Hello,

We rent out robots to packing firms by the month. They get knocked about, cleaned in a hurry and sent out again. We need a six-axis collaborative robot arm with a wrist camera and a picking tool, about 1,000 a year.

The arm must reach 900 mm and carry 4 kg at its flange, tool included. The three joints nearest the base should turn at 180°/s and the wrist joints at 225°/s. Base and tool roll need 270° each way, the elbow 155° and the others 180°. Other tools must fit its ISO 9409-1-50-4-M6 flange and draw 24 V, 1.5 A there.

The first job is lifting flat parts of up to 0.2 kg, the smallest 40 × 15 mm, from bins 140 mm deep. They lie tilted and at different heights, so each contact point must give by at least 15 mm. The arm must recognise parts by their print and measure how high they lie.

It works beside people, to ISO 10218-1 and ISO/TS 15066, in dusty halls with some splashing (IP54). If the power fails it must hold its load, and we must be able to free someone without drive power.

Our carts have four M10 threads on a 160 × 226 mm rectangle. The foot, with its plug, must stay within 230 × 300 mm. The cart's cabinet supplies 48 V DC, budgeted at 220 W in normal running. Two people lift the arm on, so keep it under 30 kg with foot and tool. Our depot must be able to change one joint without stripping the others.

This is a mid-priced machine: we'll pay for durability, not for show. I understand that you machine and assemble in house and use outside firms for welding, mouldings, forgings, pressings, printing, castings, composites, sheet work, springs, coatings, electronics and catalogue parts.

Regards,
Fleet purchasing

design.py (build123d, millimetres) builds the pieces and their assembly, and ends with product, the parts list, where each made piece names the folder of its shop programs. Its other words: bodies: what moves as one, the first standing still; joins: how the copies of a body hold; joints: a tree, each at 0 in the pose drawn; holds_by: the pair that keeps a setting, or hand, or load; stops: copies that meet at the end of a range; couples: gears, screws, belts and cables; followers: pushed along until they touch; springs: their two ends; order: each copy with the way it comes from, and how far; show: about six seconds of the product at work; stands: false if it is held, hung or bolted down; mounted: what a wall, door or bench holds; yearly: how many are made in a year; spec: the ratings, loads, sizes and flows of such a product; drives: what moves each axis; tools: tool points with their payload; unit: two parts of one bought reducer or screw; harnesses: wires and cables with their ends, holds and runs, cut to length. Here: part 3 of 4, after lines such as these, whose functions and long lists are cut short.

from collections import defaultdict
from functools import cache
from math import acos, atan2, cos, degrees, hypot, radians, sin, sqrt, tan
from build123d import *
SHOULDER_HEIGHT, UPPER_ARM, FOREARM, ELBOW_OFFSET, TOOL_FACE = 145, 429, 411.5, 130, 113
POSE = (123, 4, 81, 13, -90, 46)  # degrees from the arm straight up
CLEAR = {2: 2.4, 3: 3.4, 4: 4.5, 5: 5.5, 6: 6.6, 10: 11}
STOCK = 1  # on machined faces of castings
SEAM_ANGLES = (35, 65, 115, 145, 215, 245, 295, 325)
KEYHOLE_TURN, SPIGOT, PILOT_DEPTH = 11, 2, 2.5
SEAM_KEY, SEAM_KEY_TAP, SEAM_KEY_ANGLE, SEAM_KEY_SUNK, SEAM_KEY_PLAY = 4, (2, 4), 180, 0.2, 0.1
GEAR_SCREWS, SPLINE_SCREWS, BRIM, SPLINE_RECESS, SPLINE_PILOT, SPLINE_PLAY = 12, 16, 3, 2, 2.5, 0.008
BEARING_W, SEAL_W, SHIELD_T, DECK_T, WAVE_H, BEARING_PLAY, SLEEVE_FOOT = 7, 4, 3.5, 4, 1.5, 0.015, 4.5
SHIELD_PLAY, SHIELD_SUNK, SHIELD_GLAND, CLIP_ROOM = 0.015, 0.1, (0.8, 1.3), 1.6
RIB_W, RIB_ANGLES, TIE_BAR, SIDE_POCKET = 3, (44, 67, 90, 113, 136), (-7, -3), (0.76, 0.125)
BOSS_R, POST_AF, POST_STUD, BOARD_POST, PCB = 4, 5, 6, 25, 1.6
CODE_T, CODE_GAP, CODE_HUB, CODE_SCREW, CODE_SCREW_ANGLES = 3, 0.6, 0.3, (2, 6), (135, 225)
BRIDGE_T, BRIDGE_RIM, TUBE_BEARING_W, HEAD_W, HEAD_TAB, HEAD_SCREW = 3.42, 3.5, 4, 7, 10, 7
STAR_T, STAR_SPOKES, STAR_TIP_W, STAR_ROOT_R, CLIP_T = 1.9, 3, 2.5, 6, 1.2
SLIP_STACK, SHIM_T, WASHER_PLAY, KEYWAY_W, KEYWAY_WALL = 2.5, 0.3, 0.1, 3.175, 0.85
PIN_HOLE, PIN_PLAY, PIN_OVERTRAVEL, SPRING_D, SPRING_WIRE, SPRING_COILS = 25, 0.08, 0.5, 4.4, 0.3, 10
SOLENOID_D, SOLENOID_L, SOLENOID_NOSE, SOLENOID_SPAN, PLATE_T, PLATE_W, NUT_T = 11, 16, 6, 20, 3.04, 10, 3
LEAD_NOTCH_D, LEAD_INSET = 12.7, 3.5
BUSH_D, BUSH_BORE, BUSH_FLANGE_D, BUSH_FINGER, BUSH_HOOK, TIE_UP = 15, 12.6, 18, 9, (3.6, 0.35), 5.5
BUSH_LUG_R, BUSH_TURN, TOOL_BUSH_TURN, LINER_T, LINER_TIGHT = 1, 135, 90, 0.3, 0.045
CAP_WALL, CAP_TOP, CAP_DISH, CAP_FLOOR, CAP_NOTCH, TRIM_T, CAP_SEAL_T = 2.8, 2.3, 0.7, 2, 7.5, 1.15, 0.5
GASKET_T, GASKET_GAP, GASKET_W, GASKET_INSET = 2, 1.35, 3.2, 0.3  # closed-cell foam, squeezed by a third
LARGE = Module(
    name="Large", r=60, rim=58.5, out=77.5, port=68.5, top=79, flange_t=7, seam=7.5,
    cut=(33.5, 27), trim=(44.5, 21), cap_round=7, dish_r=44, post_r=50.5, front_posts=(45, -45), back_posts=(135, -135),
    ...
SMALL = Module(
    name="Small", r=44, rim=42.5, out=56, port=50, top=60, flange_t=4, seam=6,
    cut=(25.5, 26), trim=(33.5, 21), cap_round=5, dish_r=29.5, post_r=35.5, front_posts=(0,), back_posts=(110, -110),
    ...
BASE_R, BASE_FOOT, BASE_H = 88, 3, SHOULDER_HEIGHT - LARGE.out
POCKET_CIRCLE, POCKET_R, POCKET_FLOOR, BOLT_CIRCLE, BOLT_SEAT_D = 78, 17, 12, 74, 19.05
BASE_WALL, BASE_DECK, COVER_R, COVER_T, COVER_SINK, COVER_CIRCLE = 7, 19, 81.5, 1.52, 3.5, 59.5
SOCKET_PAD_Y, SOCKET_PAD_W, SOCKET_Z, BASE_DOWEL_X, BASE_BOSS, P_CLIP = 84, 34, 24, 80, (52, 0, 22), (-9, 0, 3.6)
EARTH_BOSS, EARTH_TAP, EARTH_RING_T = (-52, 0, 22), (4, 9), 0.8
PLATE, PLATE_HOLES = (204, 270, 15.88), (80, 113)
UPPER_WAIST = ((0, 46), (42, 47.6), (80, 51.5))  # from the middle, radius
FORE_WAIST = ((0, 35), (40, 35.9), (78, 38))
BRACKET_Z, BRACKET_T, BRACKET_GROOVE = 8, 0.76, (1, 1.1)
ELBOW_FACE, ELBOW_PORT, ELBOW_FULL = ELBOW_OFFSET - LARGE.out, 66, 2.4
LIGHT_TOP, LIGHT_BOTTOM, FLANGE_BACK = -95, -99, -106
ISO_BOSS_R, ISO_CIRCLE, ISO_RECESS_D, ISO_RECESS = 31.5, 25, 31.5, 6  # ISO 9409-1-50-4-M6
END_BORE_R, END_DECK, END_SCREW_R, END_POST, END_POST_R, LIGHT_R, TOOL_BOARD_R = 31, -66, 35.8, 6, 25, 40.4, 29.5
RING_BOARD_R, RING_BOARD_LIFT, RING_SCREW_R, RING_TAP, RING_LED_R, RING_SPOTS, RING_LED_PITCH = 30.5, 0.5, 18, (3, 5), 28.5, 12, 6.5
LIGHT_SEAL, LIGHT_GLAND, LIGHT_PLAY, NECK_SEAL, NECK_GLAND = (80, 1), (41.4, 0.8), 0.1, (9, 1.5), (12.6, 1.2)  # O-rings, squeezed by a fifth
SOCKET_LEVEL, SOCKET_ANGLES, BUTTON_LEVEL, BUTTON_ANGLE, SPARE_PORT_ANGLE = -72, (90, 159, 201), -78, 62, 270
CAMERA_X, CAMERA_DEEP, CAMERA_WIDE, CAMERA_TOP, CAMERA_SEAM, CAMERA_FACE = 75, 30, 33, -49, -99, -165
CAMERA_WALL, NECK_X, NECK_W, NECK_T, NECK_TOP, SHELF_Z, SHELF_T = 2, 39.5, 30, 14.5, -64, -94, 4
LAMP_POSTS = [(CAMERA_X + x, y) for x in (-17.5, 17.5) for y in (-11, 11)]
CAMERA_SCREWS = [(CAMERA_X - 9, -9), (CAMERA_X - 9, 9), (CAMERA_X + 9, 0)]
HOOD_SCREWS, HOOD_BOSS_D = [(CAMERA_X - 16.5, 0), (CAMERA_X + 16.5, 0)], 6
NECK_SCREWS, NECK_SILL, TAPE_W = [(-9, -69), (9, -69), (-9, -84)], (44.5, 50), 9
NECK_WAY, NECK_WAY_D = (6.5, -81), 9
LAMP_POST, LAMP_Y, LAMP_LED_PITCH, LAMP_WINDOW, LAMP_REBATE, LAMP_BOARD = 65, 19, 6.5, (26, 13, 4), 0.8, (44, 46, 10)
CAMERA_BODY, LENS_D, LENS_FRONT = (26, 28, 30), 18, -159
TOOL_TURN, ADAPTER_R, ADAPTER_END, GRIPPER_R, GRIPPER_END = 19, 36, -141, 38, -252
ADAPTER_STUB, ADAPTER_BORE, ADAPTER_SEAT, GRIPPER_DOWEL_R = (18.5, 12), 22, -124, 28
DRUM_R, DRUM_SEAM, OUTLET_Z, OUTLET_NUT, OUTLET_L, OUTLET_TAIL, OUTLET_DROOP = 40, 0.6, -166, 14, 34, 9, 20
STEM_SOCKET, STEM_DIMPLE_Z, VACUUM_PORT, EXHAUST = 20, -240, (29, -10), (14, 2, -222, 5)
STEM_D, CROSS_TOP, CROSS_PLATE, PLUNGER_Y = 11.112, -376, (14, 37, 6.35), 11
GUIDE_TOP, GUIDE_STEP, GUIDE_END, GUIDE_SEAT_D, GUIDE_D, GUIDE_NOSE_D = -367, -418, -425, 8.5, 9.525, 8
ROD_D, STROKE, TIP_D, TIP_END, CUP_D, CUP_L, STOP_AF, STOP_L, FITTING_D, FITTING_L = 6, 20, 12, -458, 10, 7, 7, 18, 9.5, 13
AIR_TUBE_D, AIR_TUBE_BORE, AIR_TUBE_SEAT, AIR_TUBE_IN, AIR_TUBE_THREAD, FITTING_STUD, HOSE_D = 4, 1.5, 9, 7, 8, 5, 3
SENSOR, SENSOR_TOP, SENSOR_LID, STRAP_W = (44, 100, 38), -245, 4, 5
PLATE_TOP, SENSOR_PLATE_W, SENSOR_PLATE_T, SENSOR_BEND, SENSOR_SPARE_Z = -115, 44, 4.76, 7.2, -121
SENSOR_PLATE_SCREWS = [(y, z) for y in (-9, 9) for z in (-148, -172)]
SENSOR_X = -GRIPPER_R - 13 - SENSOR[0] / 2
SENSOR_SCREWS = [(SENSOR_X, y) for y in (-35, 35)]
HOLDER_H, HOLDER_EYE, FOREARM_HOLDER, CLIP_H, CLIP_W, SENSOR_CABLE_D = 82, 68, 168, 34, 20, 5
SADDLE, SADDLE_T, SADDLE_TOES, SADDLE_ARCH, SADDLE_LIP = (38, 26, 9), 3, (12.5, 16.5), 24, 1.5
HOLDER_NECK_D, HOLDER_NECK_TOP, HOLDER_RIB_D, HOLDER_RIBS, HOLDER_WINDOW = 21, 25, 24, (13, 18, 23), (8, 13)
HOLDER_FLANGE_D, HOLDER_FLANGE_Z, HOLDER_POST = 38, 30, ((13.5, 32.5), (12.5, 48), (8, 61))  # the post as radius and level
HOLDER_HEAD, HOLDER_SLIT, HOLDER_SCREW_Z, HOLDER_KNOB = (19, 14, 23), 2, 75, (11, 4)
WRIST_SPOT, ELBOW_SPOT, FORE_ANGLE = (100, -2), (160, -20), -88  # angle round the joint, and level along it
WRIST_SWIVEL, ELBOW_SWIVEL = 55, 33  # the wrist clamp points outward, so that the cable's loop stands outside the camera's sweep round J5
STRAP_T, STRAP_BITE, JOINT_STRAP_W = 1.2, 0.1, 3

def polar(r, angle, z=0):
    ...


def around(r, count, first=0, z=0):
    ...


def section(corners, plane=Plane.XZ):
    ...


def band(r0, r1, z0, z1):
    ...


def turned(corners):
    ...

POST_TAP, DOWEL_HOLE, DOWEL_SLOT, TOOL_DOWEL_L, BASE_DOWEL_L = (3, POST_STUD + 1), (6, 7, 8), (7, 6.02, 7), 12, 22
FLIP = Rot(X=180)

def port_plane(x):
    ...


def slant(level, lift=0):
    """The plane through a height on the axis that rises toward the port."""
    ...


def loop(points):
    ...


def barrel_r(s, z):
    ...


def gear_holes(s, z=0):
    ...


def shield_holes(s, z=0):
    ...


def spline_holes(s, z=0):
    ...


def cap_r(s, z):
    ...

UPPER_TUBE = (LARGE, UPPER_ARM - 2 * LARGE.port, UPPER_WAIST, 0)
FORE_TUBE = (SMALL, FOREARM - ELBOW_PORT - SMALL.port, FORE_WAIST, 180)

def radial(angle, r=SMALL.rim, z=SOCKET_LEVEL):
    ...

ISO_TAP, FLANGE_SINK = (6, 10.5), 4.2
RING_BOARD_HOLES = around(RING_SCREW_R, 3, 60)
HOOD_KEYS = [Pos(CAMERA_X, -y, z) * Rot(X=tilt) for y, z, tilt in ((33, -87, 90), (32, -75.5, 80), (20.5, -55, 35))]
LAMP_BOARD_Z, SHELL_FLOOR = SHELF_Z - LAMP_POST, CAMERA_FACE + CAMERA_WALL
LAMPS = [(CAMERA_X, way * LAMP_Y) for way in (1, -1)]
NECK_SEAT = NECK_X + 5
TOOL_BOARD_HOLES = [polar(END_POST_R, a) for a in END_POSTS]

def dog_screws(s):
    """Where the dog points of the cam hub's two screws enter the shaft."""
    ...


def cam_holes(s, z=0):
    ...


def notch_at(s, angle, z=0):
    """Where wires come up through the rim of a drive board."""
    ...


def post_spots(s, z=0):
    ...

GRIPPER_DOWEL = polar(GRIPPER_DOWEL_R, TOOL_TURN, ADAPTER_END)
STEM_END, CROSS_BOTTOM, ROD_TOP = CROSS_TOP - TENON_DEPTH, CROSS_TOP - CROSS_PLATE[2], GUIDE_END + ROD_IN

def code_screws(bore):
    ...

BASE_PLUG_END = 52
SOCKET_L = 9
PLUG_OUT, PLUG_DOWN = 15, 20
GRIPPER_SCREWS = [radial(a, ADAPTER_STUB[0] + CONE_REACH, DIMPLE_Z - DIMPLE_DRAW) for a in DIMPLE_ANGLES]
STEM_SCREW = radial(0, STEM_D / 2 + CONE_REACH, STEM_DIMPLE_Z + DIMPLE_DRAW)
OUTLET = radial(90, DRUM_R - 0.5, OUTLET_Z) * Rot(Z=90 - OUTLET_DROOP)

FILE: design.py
def make_depth_sensor():
    with BuildPart() as part:
        with Locations((SENSOR_X, 0, SENSOR_TOP)):
            Box(*SENSOR, align=(Align.CENTER, Align.CENTER, Align.MAX))
        fillet(part.edges(), 2)
        with BuildSketch(Plane((SENSOR_X, 0, SENSOR_TOP - SENSOR_LID))):  # the lid's seam
            Rectangle(*SENSOR[:2])
            RectangleRounded(SENSOR[0] - 1, SENSOR[1] - 1, 1.5, mode=Mode.SUBTRACT)
        extrude(amount=0.6, mode=Mode.SUBTRACT)
        with Locations(SENSOR_SOCKET * Pos(Z=-SENSOR[1]) * FLIP):  # the capped socket at the other end
            add(turned([(0, 0), (5, 0), (5, 2), (3.5, 2), (3.5, 6), (4.5, 6, 0.5), (4.5, 14, 1), (0, 14)]))
        with Locations([(x, y, SENSOR_TOP) for x, y in SENSOR_SCREWS]):
            Hole(2, 9)
        with Locations([(SENSOR_X, y, SENSOR_TOP - SENSOR[2]) for y in (-30, 0, 30)]):  # lenses and projector
            Hole(8, 2)
        with Locations(SENSOR_SOCKET):
            Hole(6, 8)
    return part.part


SENSOR_SOCKET, SENSOR_PLUG_L = Pos(SENSOR_X, -SENSOR[1] / 2, SENSOR_TOP - 20) * Rot(X=90), 48


def make_sensor_plug():
    return turned([(0, -7), (6, -7), (6, 0), (7, 0), (7, 3), (5, 3), (5, 12), (7.5, 12, 0.5), (7.5, 28), (7, 28), (7, SENSOR_PLUG_L, 2), (0, SENSOR_PLUG_L)])


def make_cable_clip():
    """A saddle on a strap, with a post and an eye that the cable passes along Y."""
    height, wide = CLIP_H, CLIP_W
    with BuildPart() as part:
        with BuildSketch():
            RectangleRounded(wide, wide, 3)
        extrude(amount=5)
        revolve(section([(0, 5), (0.4 * wide, 5), (0.3 * wide, 0.3 * height), (0.55 * wide, 0.3 * height), (0.55 * wide, 0.3 * height + 3), (0.42 * wide, 0.3 * height + 3),
                         (0.34 * wide, height - 8), (0.2 * wide, height), (0, height)]), Axis.Z)
        with Locations(Pos(Z=height - 10) * Rot(X=90)):
            Cylinder(9, 0.5 * wide)
            Hole(SENSOR_CABLE_D / 2)
    return part.part


def make_holder_foot():
    """Four toes stand on a tube that runs along X. One strap passes through the ribbed, open neck, or two over the ears beside it."""
    (long, wide, high), (heel, toe), (window_w, window_h) = SADDLE, SADDLE_TOES, HOLDER_WINDOW
    side = [(wide / 2 - SADDLE_T, high - SADDLE_T), (heel, 0), (toe, -0.5), (wide / 2, high, 0.4)]
    with BuildPart() as part:
        extrude(section(side + [(-y, *rest) for y, *rest in side[::-1]], Plane.YZ), long / 2, both=True)
        with BuildSketch(Plane.XZ):
            RectangleRounded(SADDLE_ARCH, 2 * (high - SADDLE_T), 3)
        extrude(amount=wide, both=True, mode=Mode.SUBTRACT)
        with Locations(around((long - SADDLE_LIP) / 2, 2, 0, high)):
            Box(SADDLE_LIP, wide - 6, SADDLE_LIP, align=(Align.CENTER, Align.CENTER, Align.MIN))
        revolve(section(band(0, HOLDER_NECK_D / 2, high, HOLDER_NECK_TOP)), Axis.Z)
        for z in HOLDER_RIBS:
            revolve(section(band(0, HOLDER_RIB_D / 2, z, z + 2)), Axis.Z)
        for plane in (Plane.XZ, Plane.YZ):
            with BuildSketch(plane):
                with Locations((0, high + window_h / 2)):
                    RectangleRounded(window_w, window_h, 1)
            extrude(amount=HOLDER_RIB_D / 2 + 1, both=True, mode=Mode.SUBTRACT)
        with Locations((0, 0, HOLDER_NECK_TOP)):  # the post swivels in it
            Hole(window_w / 2 - 0.5, SADDLE_T)
    return part.part


HOLDER_SCREW = Pos(-HOLDER_HEAD[0] / 2, 0, HOLDER_SCREW_Z) * Rot(Y=-90)


def make_holder_post():
    """A flanged, fluted post with a slit eye; a thumb screw draws this shut on the cable, which passes along Y."""
    (wide, deep, high), pivot, flange_top = HOLDER_HEAD, HOLDER_WINDOW[0] / 2 - 0.5, HOLDER_POST[0][1]
    with BuildPart() as part:
        with BuildSketch(Plane.XZ):
            with BuildLine():
                flank = ThreePointArc(HOLDER_POST)
                Polyline(flank @ 1, (0, HOLDER_POST[2][1]), (0, HOLDER_NECK_TOP - SADDLE_T), (pivot, HOLDER_NECK_TOP - SADDLE_T), (pivot, HOLDER_NECK_TOP),
                         (HOLDER_NECK_D / 2, HOLDER_NECK_TOP), (HOLDER_FLANGE_D / 2 - 3, HOLDER_FLANGE_Z), (HOLDER_FLANGE_D / 2, HOLDER_FLANGE_Z),
                         (HOLDER_FLANGE_D / 2, flange_top), flank @ 0)
            make_face()
        revolve(axis=Axis.Z)
        with Locations(around(HOLDER_POST[0][0], 4, 0, flange_top)):
            Cylinder(2.5, HOLDER_H, align=(Align.CENTER, Align.CENTER, Align.MIN), mode=Mode.SUBTRACT)
        with BuildSketch(Plane.XZ):
            with Locations((0, HOLDER_H - high / 2)):
                RectangleRounded(wide, high, 5)
        extrude(amount=deep / 2, both=True)
        with Locations(Pos(Z=HOLDER_EYE) * Rot(X=90)):
            Cylinder(SENSOR_CABLE_D, deep + 4)
            Hole(SENSOR_CABLE_D / 2)
        with Locations((0, 0, HOLDER_EYE)):
            Box(HOLDER_SLIT, 2 * deep, high, align=(Align.CENTER, Align.CENTER, Align.MIN), mode=Mode.SUBTRACT)
        with Locations(HOLDER_SCREW):
            CounterBoreHole(1.5, CLEAR[3] / 2, wide / 2)
    return part.part


def make_holder_screw():
    d, t = HOLDER_KNOB
    with BuildPart() as part:
        revolve(section([(0, -HOLDER_HEAD[0]), (1.5, -HOLDER_HEAD[0], 0.3), (1.5, 0), (d / 2, 0, 0.4), (d / 2, t, 0.8), (0, t)]), Axis.Z)
        with Locations(around(d / 2 + 0.3, 8)):
            Hole(1.2, t)
    return part.part


def saddle_level(r):
    """How far from the axis of a tube the holder's toes stand."""
    return sqrt(r**2 - SADDLE_TOES[0] ** 2)


def joint_r(s, z):
    return cap_r(s, z) if z > 0 else barrel_r(s, z)


def taut(r, top, angle):
    """Radius of a strap that is drawn tight round a tube and over a saddle of that height, so many degrees from the saddle."""
    off, half = radians(abs((angle + 180) % 360 - 180)), SADDLE[1] / 2 + 0.6
    corner = atan2(half, top)
    leaves = corner + acos(r / hypot(half, top))
    return top / cos(off) if off < corner else r / cos(max(leaves - off, 0))


def holder_strap(course, surface, top, angle, width):
    """course: angles and levels along it; surface: the radius under it at a level; top, angle: where it crosses the saddle."""
    edges = [loop([polar(taut(surface(z) + out, top + out, a - angle), a, z + side * width / 2) for a, z in course])
             for out, side in ((-STRAP_BITE, -1), (-STRAP_BITE, 1), (STRAP_T, 1), (STRAP_T, -1))]
    with BuildPart() as part:
        add(Solid(Shell([Shell.make_loft(pair, ruled=True).face() for pair in zip(edges, edges[1:] + edges[:1])])))
    return part.part


def joint_saddle(s, spot):
    return saddle_level(max(joint_r(s, spot[1] + z) for z in (-SADDLE_ARCH / 2, SADDLE_ARCH / 2, SADDLE[0] / 2)))


def joint_strap(s, spot, straps, k):
    """One of two straps that splay from the holder, to pass on either side of the port."""
    line = Edge.make_spline([polar(s.r, a, z) for a, z in zip(straps[0], straps[k])], periodic=True, parameters=[*straps[0], 360])
    course = [(degrees(atan2(p.Y, p.X)), p.Z) for p in (line @ (n / 96) for n in range(96))]
    return holder_strap(course, lambda z: joint_r(s, z), joint_saddle(s, spot) + SADDLE[2], spot[0], JOINT_STRAP_W)


FORE_STRAP_R, FORE_TOE_R = FORE_WAIST[0][1] + 0.25, FORE_WAIST[0][1] + 0.9


def make_forearm_strap():
    return holder_strap([(a, 0) for a in range(0, 360, 4)], lambda z: FORE_STRAP_R, saddle_level(FORE_TOE_R) + SADDLE[2], FORE_ANGLE, STRAP_W)


def strap(r):
    return turned(band(r - STRAP_BITE, r + STRAP_T, -STRAP_W / 2, STRAP_W / 2))


# ================================================================ the chain of frames
def beyond(frame, s):
    """The module whose port is bolted to an output flange; frame turns with that flange."""
    return frame * Pos(Z=-s.out) * port_plane(s.port).location.inverse()


FOOT = Pos(Z=PLATE[2])
OUT1 = FOOT * Pos(Z=SHOULDER_HEIGHT)
J1 = OUT1 * Rot(Z=POSE[0])
OUT2 = J1 * port_plane(LARGE.port + LARGE.out).location
J2 = OUT2 * Rot(Z=POSE[1])
J3 = J2 * Pos(X=UPPER_ARM) * Rot(Z=180)
OUT3 = J3 * Rot(Z=180 - POSE[2])
ELBOW = OUT3 * Pos(Z=-ELBOW_OFFSET)

J4 = ELBOW * Pos(X=FOREARM) * Rot(Y=180)
OUT4 = J4 * Rot(Z=POSE[3])
J5 = beyond(OUT4, SMALL)
OUT5 = J5 * Rot(Z=POSE[4])
J6 = beyond(OUT5, SMALL)
TOOL = J6 * Rot(Z=POSE[5])
UPPER_FRAME = J2 * port_plane(LARGE.port).location
FORE_FRAME = ELBOW * port_plane(ELBOW_PORT).location
PICKER = TOOL * Rot(Z=TOOL_TURN)
BASE_SOCKET = FOOT * Pos(0, SOCKET_PAD_Y, SOCKET_Z) * Rot(X=-90)
TOOL_BOARD = TOOL * Pos(Z=END_DECK - END_POST) * FLIP
RING_BOARD = TOOL * Pos(Z=LIGHT_BOTTOM + RING_BOARD_LIFT)
LINKS = ("base", "shoulder", "upper arm", "forearm", "wrist 1", "wrist 2", "end module")
# name, size, frame and body of the housing, frame and body of the output
MODULES = (("J1", LARGE, J1, LINKS[1], OUT1, LINKS[0]), ("J2", LARGE, J2, LINKS[2], OUT2, LINKS[1]), ("J3", LARGE, J3, LINKS[2], OUT3, LINKS[3]),
           ("J4", SMALL, J4, LINKS[3], OUT4, LINKS[4]), ("J5", SMALL, J5, LINKS[4], OUT5, LINKS[5]), ("J6", SMALL, J6, LINKS[5], TOOL, LINKS[6]))

# ================================================================ where each copy stands, what holds it, and when it goes in
PLACES, BODIES, JOINS, ORDER = defaultdict(list), defaultdict(list, {link: [] for link in LINKS}), [], []
UP, DOWN = (0, 0, 1), (0, 0, -1)


def point(frame, *p):
    return [round(v, 3) for v in (frame * Pos(*p)).position]


def way(frame, v=UP):
    return [round(c, 6) for c in (frame * Pos(v)).position - frame.position]


def place(piece, body, frame):
    PLACES[piece].append(frame)
    BODIES[body].append(f"{piece}-{len(PLACES[piece])}")
    return BODIES[body][-1]


def step(names, frame, side=UP, travel=200):
    return {"put": names, "from": way(frame, side), "travel": travel}


def fit(steps, piece, body, frame, side=UP, on=None, by="press", travel=200):
    """Places one copy, brings it in from a side of its frame, and joins it to another if one is named."""
    name = place(piece, body, frame)
    steps.append(step([name], frame, side, travel) if steps else {"put": [name]})
    if on:
        JOINS.append([name, on, by])
    return name


def fasten(steps, piece, body, frame, spots, turn=Pos(), travel=100):
    """Screws or posts that go in side by side."""
    names = [place(piece, body, frame * Pos(spot) * turn) for spot in spots]
    steps.append(step(names, frame * turn, UP, travel))
    return names


def stretch(steps, piece, body, frame, on=None, by="press"):
    """A band or split ring that is opened and let go in its place."""
    name = place(piece, body, frame)
    steps.append({"put": [name], "in_place": "opened"})
    if on:
        JOINS.append([name, on, by])
    return name


def bring(steps, group, inner, frame, side):
    steps += [{"group": group, "steps": inner}, step(["@" + group], frame, side)]


def build_module(name, s, frame, link, out, next_link):
    """One joint on the bench: its steps, and the copies that the rest refers to."""
    steps, motor, c = [], f"{name} rotor", {}
    level = lambda z: frame * Pos(Z=z)
    size = lambda piece: f"{s.name} {piece}"

    def ball_bearing(steps, piece, body, z, side, pressed_on=None):
        rings = [place(size(f"{piece} outer ring"), link, level(z)), place(size(f"{piece} inner ring"), body, level(z))]
        steps.append(step(rings, frame, side))
        if pressed_on:
            JOINS.append([rings[1], pressed_on, "press"])

    def encoder_ring(piece, body, z, bore):
        fit(steps, size(piece), body, level(z))
        for spot in code_screws(bore):
            fit(steps, "Code ring screw", body, level(z) * spot * Pos(Z=CODE_SCREW[1]), travel=70)

    # the rotor's cartridge: each bearing is pressed on by its inner ring, and circlips fix the front one on the shaft and in the shield
    shaft = fit(cartridge := [], size("motor shaft"), motor, frame)
    ball_bearing(cartridge, "bearing", motor, s.front_bearing, DOWN, shaft)
    stretch(cartridge, size("circlip"), motor, level(s.front_bearing - CLIP_T))
    shield = fit(inner := [], size("bearing shield"), link, frame)
    fit(inner, size("motor seal"), link, level(s.motor_seal_z) * FLIP, DOWN, shield)
    stretch(inner, size("shield O-ring"), link, level(s.shield_seal_z))
    bring(cartridge, f"{name} shield", inner, frame, DOWN)
    stretch(cartridge, size("bore circlip"), link, level(s.front_bearing + BEARING_W))
    c["rotor"] = fit(cartridge, size("rotor"), motor, frame, UP, shaft, "glue")
    ball_bearing(cartridge, "bearing", motor, s.ceiling, UP, shaft)  # its outer ring slides in the housing, under the spring
    fit(cartridge, size("cam hub"), motor, frame, DOWN, shaft, "glue")  # removable compound takes up the play; the dog points carry the torque
    for spot in dog_screws(s):
        fit(cartridge, "Cam set screw", motor, frame * spot, travel=50)

    # motor, from the output end
    c["housing"] = fit(steps, size("housing"), link, frame)
    fit(steps, size("bearing wave spring"), link, level(s.ceiling + BEARING_W), DOWN)
    c["stator"] = fit(steps, size("stator"), link, frame, DOWN, c["housing"], "glue")
    bring(steps, f"{name} cartridge", cartridge, frame, DOWN)
    fasten(steps, size("shield screw"), link, frame, shield_holes(s, s.shoulder + SHIELD_SUNK + 0.04), FLIP)

    fit(steps, size("flexspline"), link, frame, DOWN)
    steps.append(step([place(size("crossed roller outer ring"), link, frame), place(size("crossed roller inner ring"), next_link, out)], frame, DOWN))
    fasten(steps, size("gear screw"), link, frame, gear_holes(s, s.shoulder - BRIM - s.outer_w), FLIP)
    c["spline"] = fit(steps, size("circular spline"), next_link, out, DOWN)
    c["cam"] = fit(steps, size("wave generator"), motor, frame, DOWN)  # last, from the toothed end, where the flexspline gives to its oval
    fasten(steps, size("cam screw"), motor, frame, cam_holes(s, s.cam_z + s.cam_sink), FLIP)
    flange = fit(inner := [], size("output flange"), next_link, out)
    fit(inner, size("output seal"), next_link, out * Pos(Z=s.seal_z), UP, flange)
    tube = fit(inner, size("cable tube"), next_link, out, UP, flange)
    fit(inner, size("tube liner"), next_link, out, UP, tube)
    bring(steps, f"{name} output", inner, frame, DOWN)
    fasten(steps, size("flange screw"), next_link, out, spline_holes(s, s.spline_seat), FLIP)

    # brake, drawn released: the solenoid holds the pin's head down under the star
    # the star's faces are greased, and the shim is chosen in steps of 0.05 until it slips within a tenth of its torque
    # at each start the drive turns the star gently against the pin before it releases it: the encoder shows a pin that has not risen
    c["spring"] = fit(steps, "Brake spring", link, frame * Pos(-s.pin_r, 0, s.pin_seat - PIN_HOLE))
    c["pin"] = fit(steps, "Brake pin", f"{name} brake pin", frame * Pos(-s.pin_r, 0, s.pin_seat + PIN_OVERTRAVEL))
    fit(steps, size("brake collar"), motor, frame, UP, shaft, "glue")
    c["star"] = fit(steps, size("brake star"), f"{name} brake slip", level(s.star_z))
    c["washer"] = fit(steps, size("brake washer"), motor, level(s.washer_z))
    fit(steps, size("brake disc spring"), motor, level(s.washer_z + s.washer_t))
    fit(steps, size("brake shim"), motor, level(s.clip_z - SHIM_T))
    stretch(steps, size("circlip"), motor, level(s.clip_z))
    fit(inner := [], "Solenoid plate", link, frame * Pos(-s.pin_r, 0, s.head_z))
    c["solenoid"] = place("Solenoid", link, seat := frame * Pos(-s.pin_r, 0, s.head_z + PLATE_T))
    c["plunger"] = place("Solenoid plunger", f"{name} plunger", seat)
    inner.append(step([c["solenoid"], c["plunger"]], frame))
    fit(inner, "Solenoid nut", link, frame * Pos(-s.pin_r, 0, s.head_z - NUT_T), DOWN)
    bring(steps, f"{name} solenoid", inner, frame, UP)
    fasten(steps, "Button screw M3x8", link, level(s.head_z + PLATE_T), s.plate_bosses)

    # encoders and drive board
    encoder_ring("motor code ring", motor, s.shaft_top - CODE_T, 2 * s.shaft_r)  # it stops on the circlip
    ball_bearing(steps, "tube bearing", next_link, s.tube_bearing_z, UP)
    fit(inner := [], size("encoder bridge"), link, level(s.head_z))
    c["head"] = fit(inner, size("encoder read head"), link, level(s.head_z), DOWN)
    fasten(inner, "Button screw M3x6", link, level(s.head_z - PCB), [s.head_screw], FLIP)
    bring(steps, f"{name} bridge", inner, frame, UP)
    fasten(steps, "Button screw M3x8", link, level(s.head_z + BRIDGE_T), s.head_bosses)
    encoder_ring("output code ring", next_link, s.tube_top - CODE_T, s.tube_bearing[0])  # it stops on the bearing
    fasten(steps, f"Post {BOARD_POST}", link, frame, [polar(s.post_r, a, s.deck) for a in s.back_posts])
    c["board"] = fit(steps, size("drive board"), link, level(s.board_z))
    c["bush"] = fit(steps, "Cable bush", link, level(s.board_z + PCB) * Rot(Z=BUSH_TURN), UP, c["board"], "snap")
    fasten(steps, f"Post {s.cap_post}", link, frame, post_spots(s, s.board_z + PCB))
    return steps, c


def start_screws(steps, s, body, face):
    """A seam's eight screws are started in their face before the keyholes drop over them."""
    names = [place(f"{s.name} seam screw", body, face * Rot(Z=a) * Pos(s.seam_r, 0, s.flange_t) * Rot(Z=30)) for a in SEAM_ANGLES]
    steps.append(step(names, face, UP, 40))


def close_seam(group, steps, face, side, s, body, seat):
    """Brings a group to a seam, turns it home, and locks it with a key in removable compound; side is UP if the group has the keyholes, DOWN if it has the screws."""
    ORDER.append({"group": group, "steps": steps})
    ORDER.append(step(["@" + group], face, side, 40) | {"turn": {"at": point(face, 0, 0, 0), "axis": way(face, side), "angle": -KEYHOLE_TURN}})
    fit(ORDER, f"{s.name} seam key", body, face * Rot(Z=SEAM_KEY_ANGLE) * Pos(X=s.key_r), (1, 0, 0), seat, "glue", 30)


def build_tube(piece, tube, body, frame):
    s, length, _, turn = tube
    name, bushes = fit(steps := [], piece, body, frame), []
    for end in (frame, frame * Pos(Z=length) * FLIP):
        bracket = stretch(steps, f"{s.name} tube bracket", body, end * Pos(Z=BRACKET_Z), name, "snap")
        bushes.append(fit(steps, "Tube bush", body, end * Pos(Z=BRACKET_Z) * FLIP * Rot(Z=180 - turn), UP, bracket, "snap"))
    return steps, name, bushes


BENCH, PART = {}, {}
for module in MODULES:
    BENCH[module[0]], PART[module[0]] = build_module(*module)

fit(ORDER, "Base", "base", FOOT)
fit(ORDER, "Base socket", "base", BASE_SOCKET)
BASE_CLIP = FOOT * Pos(BASE_BOSS) * FLIP
fit(ORDER, "P-clip", "base", BASE_CLIP, travel=60)
fasten(ORDER, "Button screw M3x8", "base", BASE_CLIP, [(0, 0, 2)])
EARTH = FOOT * Pos(EARTH_BOSS) * FLIP
fasten(ORDER, "Earth screw", "base", EARTH, [(0, 0, EARTH_RING_T)])
start_screws(ORDER, LARGE, "base", FOOT * Pos(Z=BASE_H))
close_seam("J1", BENCH["J1"], FOOT * Pos(Z=BASE_H), UP, LARGE, "base", "Base-1")
start_screws(ORDER, LARGE, "shoulder", face := J1 * port_plane(LARGE.port).location)
close_seam("J2", BENCH["J2"], face, UP, LARGE, "shoulder", PART["J1"]["housing"])
upper_steps, upper_tube, UPPER_BUSHES = build_tube("Upper arm", UPPER_TUBE, "upper arm", UPPER_FRAME)
start_screws(ORDER, LARGE, "upper arm", UPPER_FRAME)
close_seam("upper tube", upper_steps, UPPER_FRAME, UP, LARGE, "upper arm", PART["J2"]["housing"])
start_screws(BENCH["J3"], LARGE, "upper arm", face := J3 * port_plane(LARGE.port).location)
close_seam("J3", BENCH["J3"], face, DOWN, LARGE, "upper arm", PART["J3"]["housing"])
fit(elbow_steps := [], "Elbow", "forearm", ELBOW)
start_screws(elbow_steps, LARGE, "forearm", face := ELBOW * Pos(Z=ELBOW_FACE))
close_seam("elbow", elbow_steps, face, DOWN, LARGE, "forearm", "Elbow-1")
fore_steps, fore_tube, FORE_BUSHES = build_tube("Forearm", FORE_TUBE, "forearm", FORE_FRAME)
start_screws(ORDER, SMALL, "forearm", FORE_FRAME)
close_seam("forearm tube", fore_steps, FORE_FRAME, UP, SMALL, "forearm", "Elbow-1")
for name, _, frame, link, *_ in MODULES[3:]:
    start_screws(BENCH[name], SMALL, link, face := frame * port_plane(SMALL.port).location)
    close_seam(name, BENCH[name], face, DOWN, SMALL, link, PART[name]["housing"])

END = LINKS[6]
fit(end_steps := [], "End module", END, TOOL)
for angle in SOCKET_ANGLES:
    fit(end_steps, "Tool socket", END, TOOL * radial(angle))
fit(end_steps, "Blanking plug", END, TOOL * radial(SPARE_PORT_ANGLE))
fit(end_steps, "Tool button", END, TOOL * radial(BUTTON_ANGLE, z=BUTTON_LEVEL))
fasten(end_steps, f"Post {END_POST}", END, TOOL_BOARD * Pos(Z=-END_POST), TOOL_BOARD_HOLES)
fit(end_steps, "Tool board", END, TOOL_BOARD)
fasten(end_steps, "Button screw M3x6", END, TOOL_BOARD * Pos(Z=PCB), TOOL_BOARD_HOLES)
TOOL_BUSH = fit(end_steps, "Cable bush", END, TOOL_BOARD * Pos(Z=PCB) * Rot(Z=TOOL_BUSH_TURN), UP, "Tool board-1", "snap")
fit(end_steps, "Neck O-ring", END, TOOL * Pos(0, *NECK_WAY) * port_plane(NECK_X - NECK_GLAND[1] / 2).location)
fit(inner := [], "Camera bracket", END, TOOL)
fit(inner, "Neck tape", END, TOOL, UP, "Camera bracket-1", "glue")
fit(inner, "Camera", END, TOOL, DOWN)
fasten(inner, "Button screw M3x8", END, TOOL * Pos(Z=SHELF_Z + SHELF_T), CAMERA_SCREWS)
bring(end_steps, "camera", inner, TOOL, (1, 0, 0))
fasten(end_steps, "Cap screw M3x10", END, TOOL, [(NECK_SEAT, y, z) for y, z in NECK_SCREWS], Rot(Y=90))
start_screws(end_steps, SMALL, END, face := TOOL * Pos(Z=-SMALL.out))
close_seam("end module", end_steps, face, DOWN, SMALL, END, "End module-1")

# covers, once the harnesses are in
fit(inner := [], "Camera hood", END, TOOL)
for key in HOOD_KEYS:
    fit(inner, "Camera key", END, TOOL * key, UP, "Camera hood-1", "glue")
ORDER += [{"group": "hood", "steps": inner}, {"put": ["@hood"], "path": [way(TOOL, (0, 0, 16)), way(TOOL, (120, 0, 0))]}]
fasten(ORDER, "Hood screw", END, TOOL * Pos(Z=SHELF_Z), HOOD_SCREWS, FLIP)
fasten(ORDER, f"Post {LAMP_POST}", END, TOOL * Pos(Z=SHELF_Z), LAMP_POSTS, FLIP)
fit(ORDER, "Lamp board", END, TOOL * Pos(CAMERA_X, 0, LAMP_BOARD_Z) * FLIP)
fit(inner := [], "Camera shell", END, TOOL)
fit(inner, "Camera window", END, TOOL * Pos(CAMERA_X, 0, SHELL_FLOOR), UP, "Camera shell-1", "glue")
for x, y in LAMPS:
    fit(inner, "Lamp window", END, TOOL * Pos(x, y, SHELL_FLOOR - LAMP_REBATE), UP, "Camera shell-1", "glue")
fit(inner, "Camera gasket", END, TOOL * Pos(Z=CAMERA_SEAM - GASKET_GAP), UP, "Camera shell-1", "glue")
bring(ORDER, "shell", inner, TOOL, DOWN)
fasten(ORDER, "Cap screw seal", END, well_floor := TOOL * Pos(Z=LAMP_BOARD_Z - PCB - 1.8), LAMP_POSTS, FLIP)
fasten(ORDER, "Button screw M3x8", END, well_floor * Pos(Z=-CAP_SEAL_T), LAMP_POSTS, FLIP)
fit(ORDER, "Light ring O-ring", END, TOOL * Pos(Z=LIGHT_TOP - LIGHT_GLAND[1] / 2), DOWN, travel=80)
fit(ORDER, "Light ring", END, TOOL, DOWN, travel=80)
fit(inner := [], "Tool flange", END, TOOL)
fit(inner, "Light ring O-ring", END, TOOL * Pos(Z=LIGHT_BOTTOM + LIGHT_GLAND[1] / 2))
fasten(inner, "Board washer", END, TOOL * Pos(Z=LIGHT_BOTTOM), RING_BOARD_HOLES)
fit(inner, "Light ring board", END, RING_BOARD)
fasten(inner, "Button screw M3x6", END, RING_BOARD * Pos(Z=PCB), RING_BOARD_HOLES)
bring(ORDER, "tool flange", inner, TOOL, DOWN)
fasten(ORDER, "Cap screw M4x12", END, TOOL, around(END_SCREW_R, 4, 45, FLANGE_BACK + FLANGE_SINK), FLIP)
fit(ORDER, "Base cover", "base", FOOT * Pos(Z=COVER_SINK - COVER_T), DOWN)
fasten(ORDER, "Button screw M3x6", "base", FOOT, around(COVER_CIRCLE, 4, 45, COVER_SINK - COVER_T), FLIP)
SEAMS = [(s, link, frame * Pos(Z=-s.out), PART[name]["housing"]) for name, s, frame, link, *_ in MODULES]
for (s, length, *_), link, frame, tube in ((UPPER_TUBE, "upper arm", UPPER_FRAME, upper_tube), (FORE_TUBE, "forearm", FORE_FRAME, fore_tube)):
    SEAMS += [(s, link, frame, tube), (s, link, frame * Pos(Z=length) * FLIP, tube)]
for s, link, face, lip in SEAMS:
    ring = stretch(ORDER, f"{s.name} dust ring", link, face * Pos(Z=s.flange_t), lip, "clamp")
    stretch(ORDER, f"{s.name} seam band", link, face * Pos(Z=s.flange_t), ring)
for name, s, frame, link, *_ in MODULES:
    ORDER.append(step([place(f"{s.name} gasket", link, frame * slant(s.cut).location)], frame, UP, 90))
    JOINS.append([BODIES[link][-1], PART[name]["housing"], "glue"])
    PART[name]["cap"] = fit(inner := [], f"{s.name} cap", link, frame)
    fit(inner, f"{s.name} trim", link, frame, DOWN, PART[name]["cap"], "glue")
    ORDER += [{"group": f"{name} cap", "steps": inner}, step([f"@{name} cap"], frame, UP, 90)]
    fasten(ORDER, "Cap screw seal", link, frame, post_spots(s, s.cap_seat + CAP_FLOOR), travel=20)
    fasten(ORDER, "Cap screw", link, frame, post_spots(s, s.cap_seat + CAP_FLOOR + CAP_SEAL_T), travel=20)
fit(inner := [], "Mounting plate", "base", Pos())
for spot in around(BASE_DOWEL_X, 2):
    fit(inner, "Base dowel", "base", Pos(spot), UP, "Mounting plate-1")
bring(ORDER, "mounting plate", inner, Pos(), DOWN)
for angle in (45, 135, 225, 315):
    bolt = place("Base bolt", "base", FOOT * Pos(polar(BOLT_CIRCLE, angle, POCKET_FLOOR - STOCK)))
    ORDER.append({"put": [bolt], "path": [[0, 0, 35], point(Rot(Z=angle), 250, 0, 0)]})

# the picking tool
fit(ORDER, "Tool dowel", END, TOOL * Pos(ISO_CIRCLE, 0, -TOOL_FACE - TOOL_DOWEL_L / 2), DOWN, "Tool flange-1")
fit(ORDER, "Tool adapter", END, TOOL, DOWN)
fasten(ORDER, "Cap screw M6x20", END, TOOL, around(ISO_CIRCLE, 4, 45, ADAPTER_SEAT), FLIP)
fit(ORDER, "Tool dowel", END, TOOL * Pos(GRIPPER_DOWEL) * Pos(Z=-TOOL_DOWEL_L / 2), DOWN, "Tool adapter-1")
ORDER.append(step([place("Gripper", END, PICKER), place("Gripper gland", END, PICKER * OUTLET), place("Gripper boot", END, PICKER * OUTLET)], PICKER, DOWN))
for spot in GRIPPER_SCREWS:
    fit(ORDER, "Gripper set screw", END, PICKER * spot, travel=30)
fit(ORDER, "Stem", END, PICKER, DOWN)
fit(ORDER, "Gripper set screw", END, PICKER * STEM_SCREW, travel=50)
# air passes from each cup through plunger, air tube, stop, fitting and hose to the gripper's pump; retaining compound and thread sealant shut and lock the joints
fit(tip_steps := [], "Cross plate", END, PICKER)
SIDES, TIP = {"left plunger": PICKER, "right plunger": PICKER * Rot(Z=180)}, {}
for body, side in SIDES.items():
    frame, c = side * Pos(Y=PLUNGER_Y), TIP.setdefault(body, {})
    c["guide"] = fit(tip_steps, "Plunger guide", END, frame, DOWN, "Cross plate-1")
    c["plunger"] = fit(inner := [], "Cup plunger", body, frame)
    fit(inner, "Air tube", body, frame, UP, c["plunger"], "glue")
    stretch(inner, "Suction cup", body, frame, c["plunger"])
    c["spring"] = fit(inner, "Plunger spring", END, frame * Pos(Z=ROD_TOP))
    bring(tip_steps, body, inner, frame, DOWN)
    c["stop"] = fit(tip_steps, "Plunger stop", body, frame * Pos(Z=GUIDE_TOP))
    c["fitting"] = fit(tip_steps, "Hose fitting", body, frame * Pos(Z=GUIDE_TOP + STOP_L))
bring(ORDER, "tip", tip_steps, PICKER, DOWN)
fasten(ORDER, "Cap screw M4x12", END, PICKER, [(0, 0, CROSS_BOTTOM)], FLIP)
fit(ORDER, "Sensor bracket", END, PICKER, (-1, 0, 0))
fasten(ORDER, "Button screw M4x10", END, PICKER, [(-GRIPPER_R - SENSOR_PLATE_T, y, z) for y, z in SENSOR_PLATE_SCREWS], Rot(Y=-90))
fit(ORDER, "Depth sensor", END, PICKER, DOWN)
fasten(ORDER, "Button screw M4x10", END, PICKER * Pos(Z=SENSOR_TOP + SENSOR_PLATE_T), SENSOR_SCREWS, travel=30)
fit(ORDER, "Sensor plug", END, PICKER * SENSOR_SOCKET)
fit(ORDER, "Tool plug", END, TOOL * radial(SOCKET_ANGLES[0]), UP, "Tool socket-1")
fit(ORDER, "Base plug", "base", BASE_SOCKET)

# straps and holders of the sensor's cable; each strap is drawn tight over its holder's foot; its buckle isn't drawn
UPPER_STRAP = UPPER_FRAME * Pos(Z=UPPER_TUBE[1] / 2)
FORE_STRAP = FORE_FRAME * Pos(Z=FOREARM_HOLDER)
UPPER_CLIP = UPPER_STRAP * radial(-134, UPPER_WAIST[0][1] + 1.2, 0) * Rot(Z=-90)
stretch(ORDER, "Upper arm strap", "upper arm", UPPER_STRAP, upper_tube, "clamp")
fit(ORDER, "Cable clip", "upper arm", UPPER_CLIP, travel=40)
HOLDERS = {}
for name, link, frame, seat, swivel, straps in (
        ("elbow", "upper arm", J3, radial(ELBOW_SPOT[0], joint_saddle(LARGE, ELBOW_SPOT), ELBOW_SPOT[1]), ELBOW_SWIVEL,
         {"Elbow strap": PART["J3"]["housing"], "Second elbow strap": PART["J3"]["housing"]}),
        ("forearm", "forearm", FORE_STRAP, radial(FORE_ANGLE, saddle_level(FORE_TOE_R), 0), -90, {"Forearm strap": fore_tube}),
        ("wrist", "forearm", J4, radial(WRIST_SPOT[0], joint_saddle(SMALL, WRIST_SPOT), WRIST_SPOT[1]), WRIST_SWIVEL,
         {"Wrist strap": PART["J4"]["cap"], "Second wrist strap": PART["J4"]["housing"]})):
    head = frame * seat * Rot(Z=swivel)
    unit = [place("Holder foot", link, frame * seat), place("Holder post", link, head), place("Holder screw", link, head * HOLDER_SCREW)]
    ORDER.append(step(unit, head, UP, 40))
    for piece, on in straps.items():
        stretch(ORDER, piece, link, frame, on, "clamp")
    HOLDERS[name] = head, unit[1]

# ================================================================ wiring, all inside the arm
# Rails, from the control box (which holds their fuses and the braking resistor) through the base's M23 socket, and on from board to board:
#   +48V, fused 12 A, and 27 A for two seconds: only the six bridges. It is AWG16 on XT30 plugs (15 A, 30 at peak) all the way to J6.
#   +48V_GATES, 0.5 A: on each drive board the 12 V converter for the gate drivers.
#   +48V_BRAKE, 1 A: the solenoids. They pull in one after another on 0.5 A, and are then held on a quarter of that by pulsing.
#   +48V_LOGIC, 1 A: 5 V and 3.3 V on each board; on the tool board also 24 V behind two fuses: +24V for lamp and light ring (0.5 A),
#     and +24V_TOOL (2 A, IEC 60127-4), whose 1.5 A may all go through one tool socket, on AWG26 and a JST PH plug (2 A).
#   All four return by the one AWG16 wire; only the tool board, which has no motor, returns by its data plug. Earth goes to a screw of its own in the base.
# An emergency stop is of category 1: the drives ramp down, lift each loaded joint at 5 degrees a second until a spoke has passed its pin, and let the pins rise.
# 1 s after the stop the box's timed safety relays cut the first three, so that the pins meet stars at rest.
# No motor can feed the gate or brake rail, so the bridges stop and the pins spring in whatever the firmware does.
# The box's release key feeds +48V_BRAKE alone: with the free-drive button held, a link can then be eased off its pin and moved without drive power.
# Motors take 8.5 A rated and 12.5 A at peak torque (large), 4 and 5.5 A (small).
# Each joint: motor on its board's J5 (three half bridges), both encoders on J6, brake solenoid on J7 (low switch with diode), each by its own lead.
# Tool board: gripper socket J2 (RS-485), digital socket J3, analogue socket J4, free-drive button J5; the camera's keys and lamp J6; the light ring's board J7.
# The camera has a line of its own that touches no board: its 5 V, and USB 2.0 on a matched pair of 45 ohm cores, each in a spiral screen made for twist. With the robot cable it stays under 5 m.
# It has a plug pair behind the base socket and under each cap; the box feeds it 5.25 V, of which 0.4 V are lost on the way.
# The depth sensor has its own Ethernet cable outside the arm.
# The CAN pair is two fine-stranded wires laid up without a jacket, 1.4 across: it bears 2450 degrees of twist a metre each way.
VOLTS, RAIL_AMPS, TOOL_VOLTS, TOOL_AMPS = 48, 12, 24, 1.5
LINES, CAMERA_PLUG = ("power", "data", "camera"), "PicoBlade 5"
POWER_WIRES = [("GND", "black", RAIL_AMPS), ("+48V", "red", RAIL_AMPS)]
DATA_WIRES = [("+48V_LOGIC", "orange", 0.95), ("GND", "black", 0.95), ("CANH", "yellow", 0.05), ("CANL", "blue", 0.05), ("+48V_GATES", "violet", 0.15), ("+48V_BRAKE", "brown", 0.7)]
CAMERA_WIRES = [("USB_5V", "red", 0.3), ("USB_DM", "white", 0.02), ("USB_DP", "green", 0.02), ("USB_0V", "black", 0.3), ("USB_SCREEN", "grey", 0)]
ENCODER_WIRES = [("+5V", "AWG28 PTFE red", 0.1), ("GND", "AWG28 PTFE black", 0.1), ("CLOCK", "AWG28 PTFE yellow", 0.01), ("MOTOR_ANGLE", "AWG28 PTFE white", 0.01),
                 ("OUTPUT_ANGLE", "AWG28 PTFE green", 0.01)]
GRIPPER_NETS, ANALOGUE_NETS, BUTTON_NETS = ("+24V_TOOL", "RS485_A", "GND", "RS485_B"), ("+24V_TOOL", "AI", "GND"), ("FREE", "GND")
DIGITAL_NETS = ("+24V_TOOL", "DI0", "DI1", "DI2", "DO0", "DO1", "DO2", "GND")
KEY_NETS, LAMP_NETS, RING_NETS = ("KEY0", "KEY1", "KEY2", "GND"), ("+24V", "LAMP"), ("+24V", "RED", "GREEN", "BLUE")
COLOURS = ("white", "green", "yellow", "grey", "pink", "blue", "violet", "brown")
ALONG_X, ALONG_Y, BACK = (1, 0, 0), (0, 1, 0), (-1, 0, 0)
FRAMES = {name: (s, frame) for name, s, frame, *_ in MODULES}


def lead_end(copy, frame, at, out, row, pitch, by="lead"):
    return {"on": copy, "by": by, "at": point(frame, *at), "out": way(frame, out), "row": way(frame, row), "pitch": pitch}


def hold(frame, at, along=UP, **by):
    return {"at": point(frame, *at), "along": way(frame, along), **by}


def bush_tie(bush, **when):
    piece, number = bush.split("-")
    return hold(PLACES[piece][int(number) - 1], (-4.2, 0, TIE_UP), tie=bush, **when)


def port_tie(name):
    """Tied before the seam is closed."""
    (s, frame), c = FRAMES[name], PART[name]
    return hold(frame, ((s.port + s.r - PILOT_DEPTH) / 2, 0, TIE_BAR[1] + 2.6), ALONG_X, tie=c["housing"], after=c["bush"])


def span(start, where, end):
    """From tie to tie. In a joint the fine-stranded wires lie loose and slack, so that each twists by itself; in an arm's tube they are sleeved."""
    run = [start, *SLACK[where], end]
    return run if where in FRAMES else {"via": run, "cover": "braid"}


def through(frame, *spots):
    return [point(frame, *spot) for spot in spots]


def coil(frame, r, turns, foot=-SMALL.out):
    """In a wrist's cable tube the trunk lies as an open coil, which winds and unwinds as the joint turns."""
    steps = round(6 * turns)
    return through(frame, *[polar(r, BUSH_TURN + 180 + 60 * k, SMALL.board_z + (foot - SMALL.board_z) * k / steps) for k in range(steps + 1)])


def thin_wires(nets, start, end, first=1, amps=0.6):
    colour = lambda k, net: "black" if net == "GND" else "red" if net[0] == "+" else COLOURS[k]
    loads = [amps if net[0] in "+G" else 0.02 for net in nets]
    return [[net, f"{start}.{first + k}", f"{end}.{k + 1}", f"AWG{26 if load > 1 else 28} PTFE {colour(k, net)}", load] for k, (net, load) in enumerate(zip(nets, loads))]


def rise(s, angle):
    """Up through a notch in the drive board's rim."""
    return [notch_at(s, angle, s.board_z - 3), notch_at(s, angle, s.board_z + 7)]


def from_port(name):
    s, frame = FRAMES[name]
    return through(frame, polar(s.board_r - 1.5, 0.6 * s.port_notch, s.deck), polar(s.board_r - 2, s.port_notch, s.star_z + 2), *rise(s, s.port_notch))


def inline(frame, by, body, out):
    """One half of a plug pair that lies along X."""
    return {"by": by, "body": body, "at": point(frame, 0, 0, 0), "out": way(frame, out), "row": way(frame, ALONG_Y)}


def board_side(name, side, bush=None):
    """One end of a trunk: its tie, and for each of its plugs the end and the way there."""
    (s, frame), c = FRAMES[name], PART[name]
    (*spot, turn), link = s.camera_pair, next(body for body in LINKS if c["board"] in BODIES[body])
    if side == "bore":
        tie, refs, out, via = bush_tie(c["bush"]), ("J1", "J2"), BACK, []
    else:
        tie, refs, out, via = bush_tie(bush, after=bush) if bush else port_tie(name), ("J3", "J4"), ALONG_X, from_port(name)
    ends = [{"board": c["board"], "ref": ref} for ref in refs] + [inline(frame * Pos(*spot) * Rot(Z=turn), CAMERA_PLUG, link, out)]
    return tie, {line: (end, [length, *via]) for line, end, length in zip(LINES, ends, s.tails[side])}


def line_wires(lines):
    """The wires and cables from each line's inner plug to its outer one."""
    data, camera = cores(DATA_WIRES), cores(CAMERA_WIRES)
    single = lambda line, size, chosen: [[net, f"inner {line}.{pin}", f"outer {line}.{pin}", f"{size} {colour}", amps] for net, pin, _, colour, amps in chosen]
    wires = single("camera", "AWG26 PTFE flex", camera[::3]) + single("data", "AWG30 PTFE flex twisted pair", data[2:4])
    if "power" in lines:
        wires += single("power", "AWG16 PTFE flex", cores(POWER_WIRES)) + single("data", "AWG26 PTFE flex", data[:1] + data[4:])
    else:
        wires += single("data", "AWG26 PTFE flex", data[:2])
    return {"wires": wires, "cables": [{"kind": "1x0.05 screened torsion cable, 45 ohm", "d": 1, "from": "inner camera", "to": "outer camera", "cores": [core, camera[4]]}
                                       for core in camera[1:3]]}


def trunks(*rows):
    """Seven trunks, each from one board to the next with plugs at both ends, so that any module comes off alone.

    They are threaded from the base outward as each module is put on. The ties on both sides of a joint are closed
    with that joint at mid travel, as with the arm straight up.
    """
    harnesses = [BASE_LEAD]
    for inner, *places, outer in rows:
        lines, ties = list(outer[1]), ["inner", *["elbow"] * (len(places) - 1), "outer"]
        holds = {"inner": inner[0], "elbow": bush_tie(FORE_BUSHES[0], after=FORE_BUSHES[0]), "outer": outer[0]}
        plugs = [(tie, f"{tie} {line}", *side[1][line]) for tie, side in (("inner", inner), ("outer", outer)) for line in lines]
        harnesses.append({"name": f"Trunk through {places[0]}", "after": "@end module", "ends": {name: end for _, name, end, _ in plugs},
                          "holds": {tie: holds[tie] for tie in ties}, **line_wires(lines),
                          "runs": [span(*between) for between in zip(ties, places, ties[1:])] + [[tie, *via, name] for tie, name, _, via in plugs]})
    for near, far in zip(harnesses, harnesses[1:]):
        for line in LINES if near is BASE_LEAD else ["camera"]:
            near["ends"][f"outer {line}"]["mates"] = f"{far['name']}.inner {line}"
            far["ends"][f"inner {line}"]["mates"] = f"{near['name']}.outer {line}"
    return harnesses


def cores(wires):
    """Pin to like pin."""
    return [[net, str(k), str(k), colour, amps] for k, (net, colour, amps) in enumerate(wires, 1)]


def joint_leads(name):
    (s, frame), c = FRAMES[name], PART[name]
    solenoid_top = s.head_z + PLATE_T + SOLENOID_L
    notch = frame * Rot(Z=-s.port_notch)
    # once the stator is home its leads are bent outward, and a bead of silicone holds them down under the star
    held = {"motor": {"notch": hold(notch, (s.stator_r + 4, -2.5, s.deck + 0.5), ALONG_X, by="glue", on=c["housing"], after=c["stator"])}}
    leads = (("motor", "J5", lead_end(c["stator"], notch, (s.stator_r - LEAD_INSET, 0, s.lead_z), UP, ALONG_Y, 1.8), rise(s, -s.port_notch),
              [(phase, f"{s.lead} {colour}", s.amps) for phase, colour in zip("UVW", ("red", "white", "blue"))]),
             ("encoder", "J6", lead_end(c["head"], frame, (HEAD_TAB / 2, -s.code_r - HEAD_TAB / 2, s.head_z - PCB / 2), ALONG_X, ALONG_Y, 0.9), rise(s, s.encoder_notch)[1:],
              ENCODER_WIRES),
             ("brake", "J7", lead_end(c["solenoid"], frame, (-s.pin_r, -3.8, solenoid_top), UP, ALONG_X, 1.2), [],
              [("+48V_BRAKE", "AWG26 PTFE red", 0.5), ("BRAKE", "AWG26 PTFE black", 0.5)]))
    return [{"name": f"{name} {what}", "after": c["bush"], "ends": {"unit": unit, "board": {"board": c["board"], "ref": ref, "fitted_in_place": what == "motor" and s is LARGE}},
             "holds": held.get(what, {}), "runs": [["unit", *[12, "notch"] * (what in held), s.tails[what], *through(frame, *spots), "board"]],
             "wires": [[net, f"unit.{k}", f"board.{k}", *wire] for k, (net, *wire) in enumerate(wires, 1)]}
            for what, ref, unit, spots, wires in leads]

def tool_lead(name, copy, frame, ref, nets, length, amps=TOOL_AMPS):
    """A socket's plug is wider than its hole, so the housing goes on after the leads are through."""
    return {"name": name, "after": TOOL_BUSH,
            "ends": {"unit": lead_end(copy, frame, (0, 0, -SOCKET_L), DOWN, ALONG_Y, 0.9), "board": {"board": "Tool board-1", "ref": ref, "fitted_in_place": len(nets) > 2}},
            "runs": [["unit", length, "board"]], "wires": thin_wires(nets, "board", "unit", amps=amps)}


# free length and way between two ties
SLACK = {"J1": [248, *through(FOOT, (31, -26, 21), (8, -18, 32), (0, 0, BASE_H - 10))], "J2": [146], "upper arm": [296],
         "J3": [240, *through(ELBOW, (0, 0, ELBOW_FACE), (15, 0, 12))], "forearm": [298],
         "J4": [121, *coil(J4, 3.3, 3)], "J5": [121, *coil(J5, 3.3, 2.5)], "J6": [150, *coil(J6, 4.3, 3, END_DECK)]}
# each line's place and pitch on the socket's back, and the kind, height and two tails of its plug pair in the base
BASE_LINES = {"power": (0, -4, 6, "XT30", 29, 42, 34), "data": (0, 2, 2.4, "Micro-Fit 2x3", 19, 44, 33), "camera": (3, 6, 1.2, CAMERA_PLUG, 10, 50, 41)}
BASE_PAIRS = FOOT * Pos(14, 26) * Rot(Z=-35)
BASE_LEAD = {"name": "Base socket", "after": "Base socket-1", "ends": {}, "runs": [], **line_wires(LINES)}
BASE_SIDE = (hold(BASE_CLIP, P_CLIP, ALONG_Y, by="P-clip-1"), {})
for line, (x, y, pitch, plug, z, lead, tail) in BASE_LINES.items():
    BASE_LEAD["ends"] |= {f"inner {line}": lead_end("Base socket-1", BASE_SOCKET, (x, y, -12), DOWN, ALONG_X, pitch, "solder"),
                          f"outer {line}": inline(BASE_PAIRS * Pos(Z=z), plug, "base", BACK)}
    BASE_LEAD["runs"].append([f"inner {line}", lead, f"outer {line}"])
    BASE_SIDE[1][line] = (inline(BASE_PAIRS * Pos(Z=z), plug, "base", ALONG_X), [tail])
TOOL_SIDE = (bush_tie(TOOL_BUSH),
             {"data": ({"board": "Tool board-1", "ref": "J1"}, [28]),
              "camera": (lead_end("Camera-1", TOOL, (CAMERA_X, CAMERA_BODY[1] / 2, SHELF_Z - 22), ALONG_Y, ALONG_X, 1.25, "JST GH 5"),
                         [122, *through(TOOL, (END_BORE_R, *NECK_WAY), (NECK_X + NECK_T, *NECK_WAY), (CAMERA_X - 6, 24, SHELF_Z - 2))])})
TOOL_PLUG = TOOL * radial(SOCKET_ANGLES[0])
BASE_PINS = [(net, f"{colour} 1.5 mm2", amps) for net, colour, amps in POWER_WIRES] + [("PE", "green-yellow 1.5 mm2", 0)] + DATA_WIRES[:1] + DATA_WIRES[2:] + CAMERA_WIRES
HARNESSES = [
    {"name": "Earth", "after": "Earth screw-1",
     "ends": {"socket": lead_end("Base socket-1", BASE_SOCKET, (-3, 6.5, -12), DOWN, ALONG_X, 3, "solder"),
              "screw": {"on": "Earth screw-1", "by": "ring M4", "at": point(EARTH, 0, 0, 0), "out": ALONG_X, "row": DOWN}},
     "runs": [["socket", 88, *through(FOOT, (-8, 35, 14), (-22, 7, 18)), "screw"]], "wires": [["PE", "socket.1", "screw.1", "1.5 mm2 green-yellow"]]},
    *trunks((BASE_SIDE, "J1", board_side("J1", "bore")),
            (board_side("J1", "port"), "J2", board_side("J2", "bore")),
            (board_side("J2", "tube", UPPER_BUSHES[0]), "upper arm", board_side("J3", "tube", UPPER_BUSHES[1])),
            (board_side("J3", "bore"), "J3", "forearm", board_side("J4", "tube", FORE_BUSHES[1])),
            (board_side("J4", "bore"), "J4", board_side("J5", "port")),
            (board_side("J5", "bore"), "J5", board_side("J6", "port")),
            (board_side("J6", "bore"), "J6", TOOL_SIDE)),
    *[lead for name in FRAMES for lead in joint_leads(name)],
    tool_lead("Gripper socket", "Tool socket-1", TOOL_PLUG, "J2", GRIPPER_NETS, 28),
    tool_lead("Digital socket", "Tool socket-2", TOOL * radial(SOCKET_ANGLES[1]), "J3", DIGITAL_NETS, 26),
    tool_lead("Analogue socket", "Tool socket-3", TOOL * radial(SOCKET_ANGLES[2]), "J4", ANALOGUE_NETS, 26),
    tool_lead("Button", "Tool button-1", TOOL * radial(BUTTON_ANGLE, z=BUTTON_LEVEL), "J5", BUTTON_NETS, 18, 0.6),
    {"name": "Keys and lamp", "after": "Cap screw M3x10-1",
     "ends": {"board": {"board": "Tool board-1", "ref": "J6"}, "lamp": {"board": "Lamp board-1", "ref": "J1"},
              **{f"key {k}": lead_end(f"Camera key-{k + 1}", TOOL * key, (0, 0, -6), DOWN, ALONG_X, 3, "solder") for k, key in enumerate(HOOD_KEYS)}},
     "holds": {"neck": hold(TOOL, (CAMERA_X - 12, *NECK_WAY), ALONG_X, body=END), "keys": hold(TOOL, (CAMERA_X, -8, -76), ALONG_Y, body=END)},
     "runs": [["board", 55, *through(TOOL, (END_BORE_R, *NECK_WAY), (NECK_X + NECK_T, *NECK_WAY)), "neck"], ["neck", 21, "keys"],
              ["neck", 88, *through(TOOL, (CAMERA_X, 24, SHELF_Z - 4)), "lamp"], *[["keys", length, f"key {k}"] for k, length in enumerate((23, 18, 19))]],
     "wires": thin_wires(LAMP_NETS, "board", "lamp", 5, 0.02)
     + [[f"KEY{k}", f"board.{1 + k}", f"key {k}.1", f"AWG30 PTFE {COLOURS[4 + k]}", 0.01] for k in range(3)]
     + [["GND", start, f"key {k}.2", "AWG30 PTFE black", 0.01] for k, start in enumerate(("board.4", "key 0.2", "key 1.2"))]},
    {"name": "Light ring", "after": "Light ring-1",
     "ends": {"board": {"board": "Tool board-1", "ref": "J7"}, "ring": {"board": "Light ring board-1", "ref": "J1"}},
     "runs": [["board", 68, *through(TOOL, (-24, -9, -87), (-25, 9, -87), (-16, 20, -85)), "ring"]], "wires": thin_wires(RING_NETS, "board", "ring", amps=0.1)},
    {"name": "Gripper cable",
     "ends": {"plug": {"on": "Tool socket-1", "drawn": "Tool plug-1", "by": "M8 4", "at": point(TOOL_PLUG, -PLUG_DOWN, 0, PLUG_OUT), "out": way(TOOL_PLUG), "exit": way(TOOL_PLUG, BACK)},
              "gripper": {"on": "Gripper boot-1", "by": "mould", "at": point(PICKER * OUTLET, -OUTLET_TAIL, 0, OUTLET_L - 5), "out": way(PICKER * OUTLET, BACK)}},
     "runs": [["plug", 285, *through(PICKER, (9, 57, -167), (-3, 58, -215), (-28, 46, -238), (-43, 31, -224), (-42, 43, -190)), "gripper"]],
     "cables": [{"kind": "4x0.14 black cable", "d": 3.8, "from": "plug", "to": "gripper",
                 "cores": [[net, str(k), str(k), colour, 0.6 if k % 2 else 0.02] for k, (net, colour) in enumerate(zip(GRIPPER_NETS, ("brown", "white", "blue", "black")), 1)]}]},
    *[{"name": f"Hose of the {body}",
       "ends": {"plunger": {"on": TIP[body]["fitting"], "by": "fitting", "at": point(side, 0, PLUNGER_Y, GUIDE_TOP + STOP_L + FITTING_L), "out": way(side)},
                "pump": {"on": "Gripper-1", "by": "fitting", "at": point(side, *VACUUM_PORT, GRIPPER_END - 1), "out": way(side, DOWN)}},
       "runs": [["plunger", 95, "pump"]], "cables": [{"kind": f"clear PU hose {HOSE_D}x2", "d": HOSE_D, "from": "plunger", "to": "pump"}]} for body, side in SIDES.items()],
    {"name": "Robot cable",
     "ends": {"plug": {"on": "Base socket-1", "drawn": "Base plug-1", "by": "M23 13", "at": point(BASE_SOCKET, 0, 0, BASE_PLUG_END), "out": way(BASE_SOCKET)},
              "box": {"by": "open", "at": [-170, 205, 6], "out": [1, 0, 0]}},
     "runs": [["plug", 225, [-25, 192, 28], "box"]],
     "cables": [{"kind": "13x0.25 screened black robot cable, with a twisted pair for CAN and a screened pair for USB", "d": 10, "from": "plug", "to": "box", "cores": cores(BASE_PINS)}]},
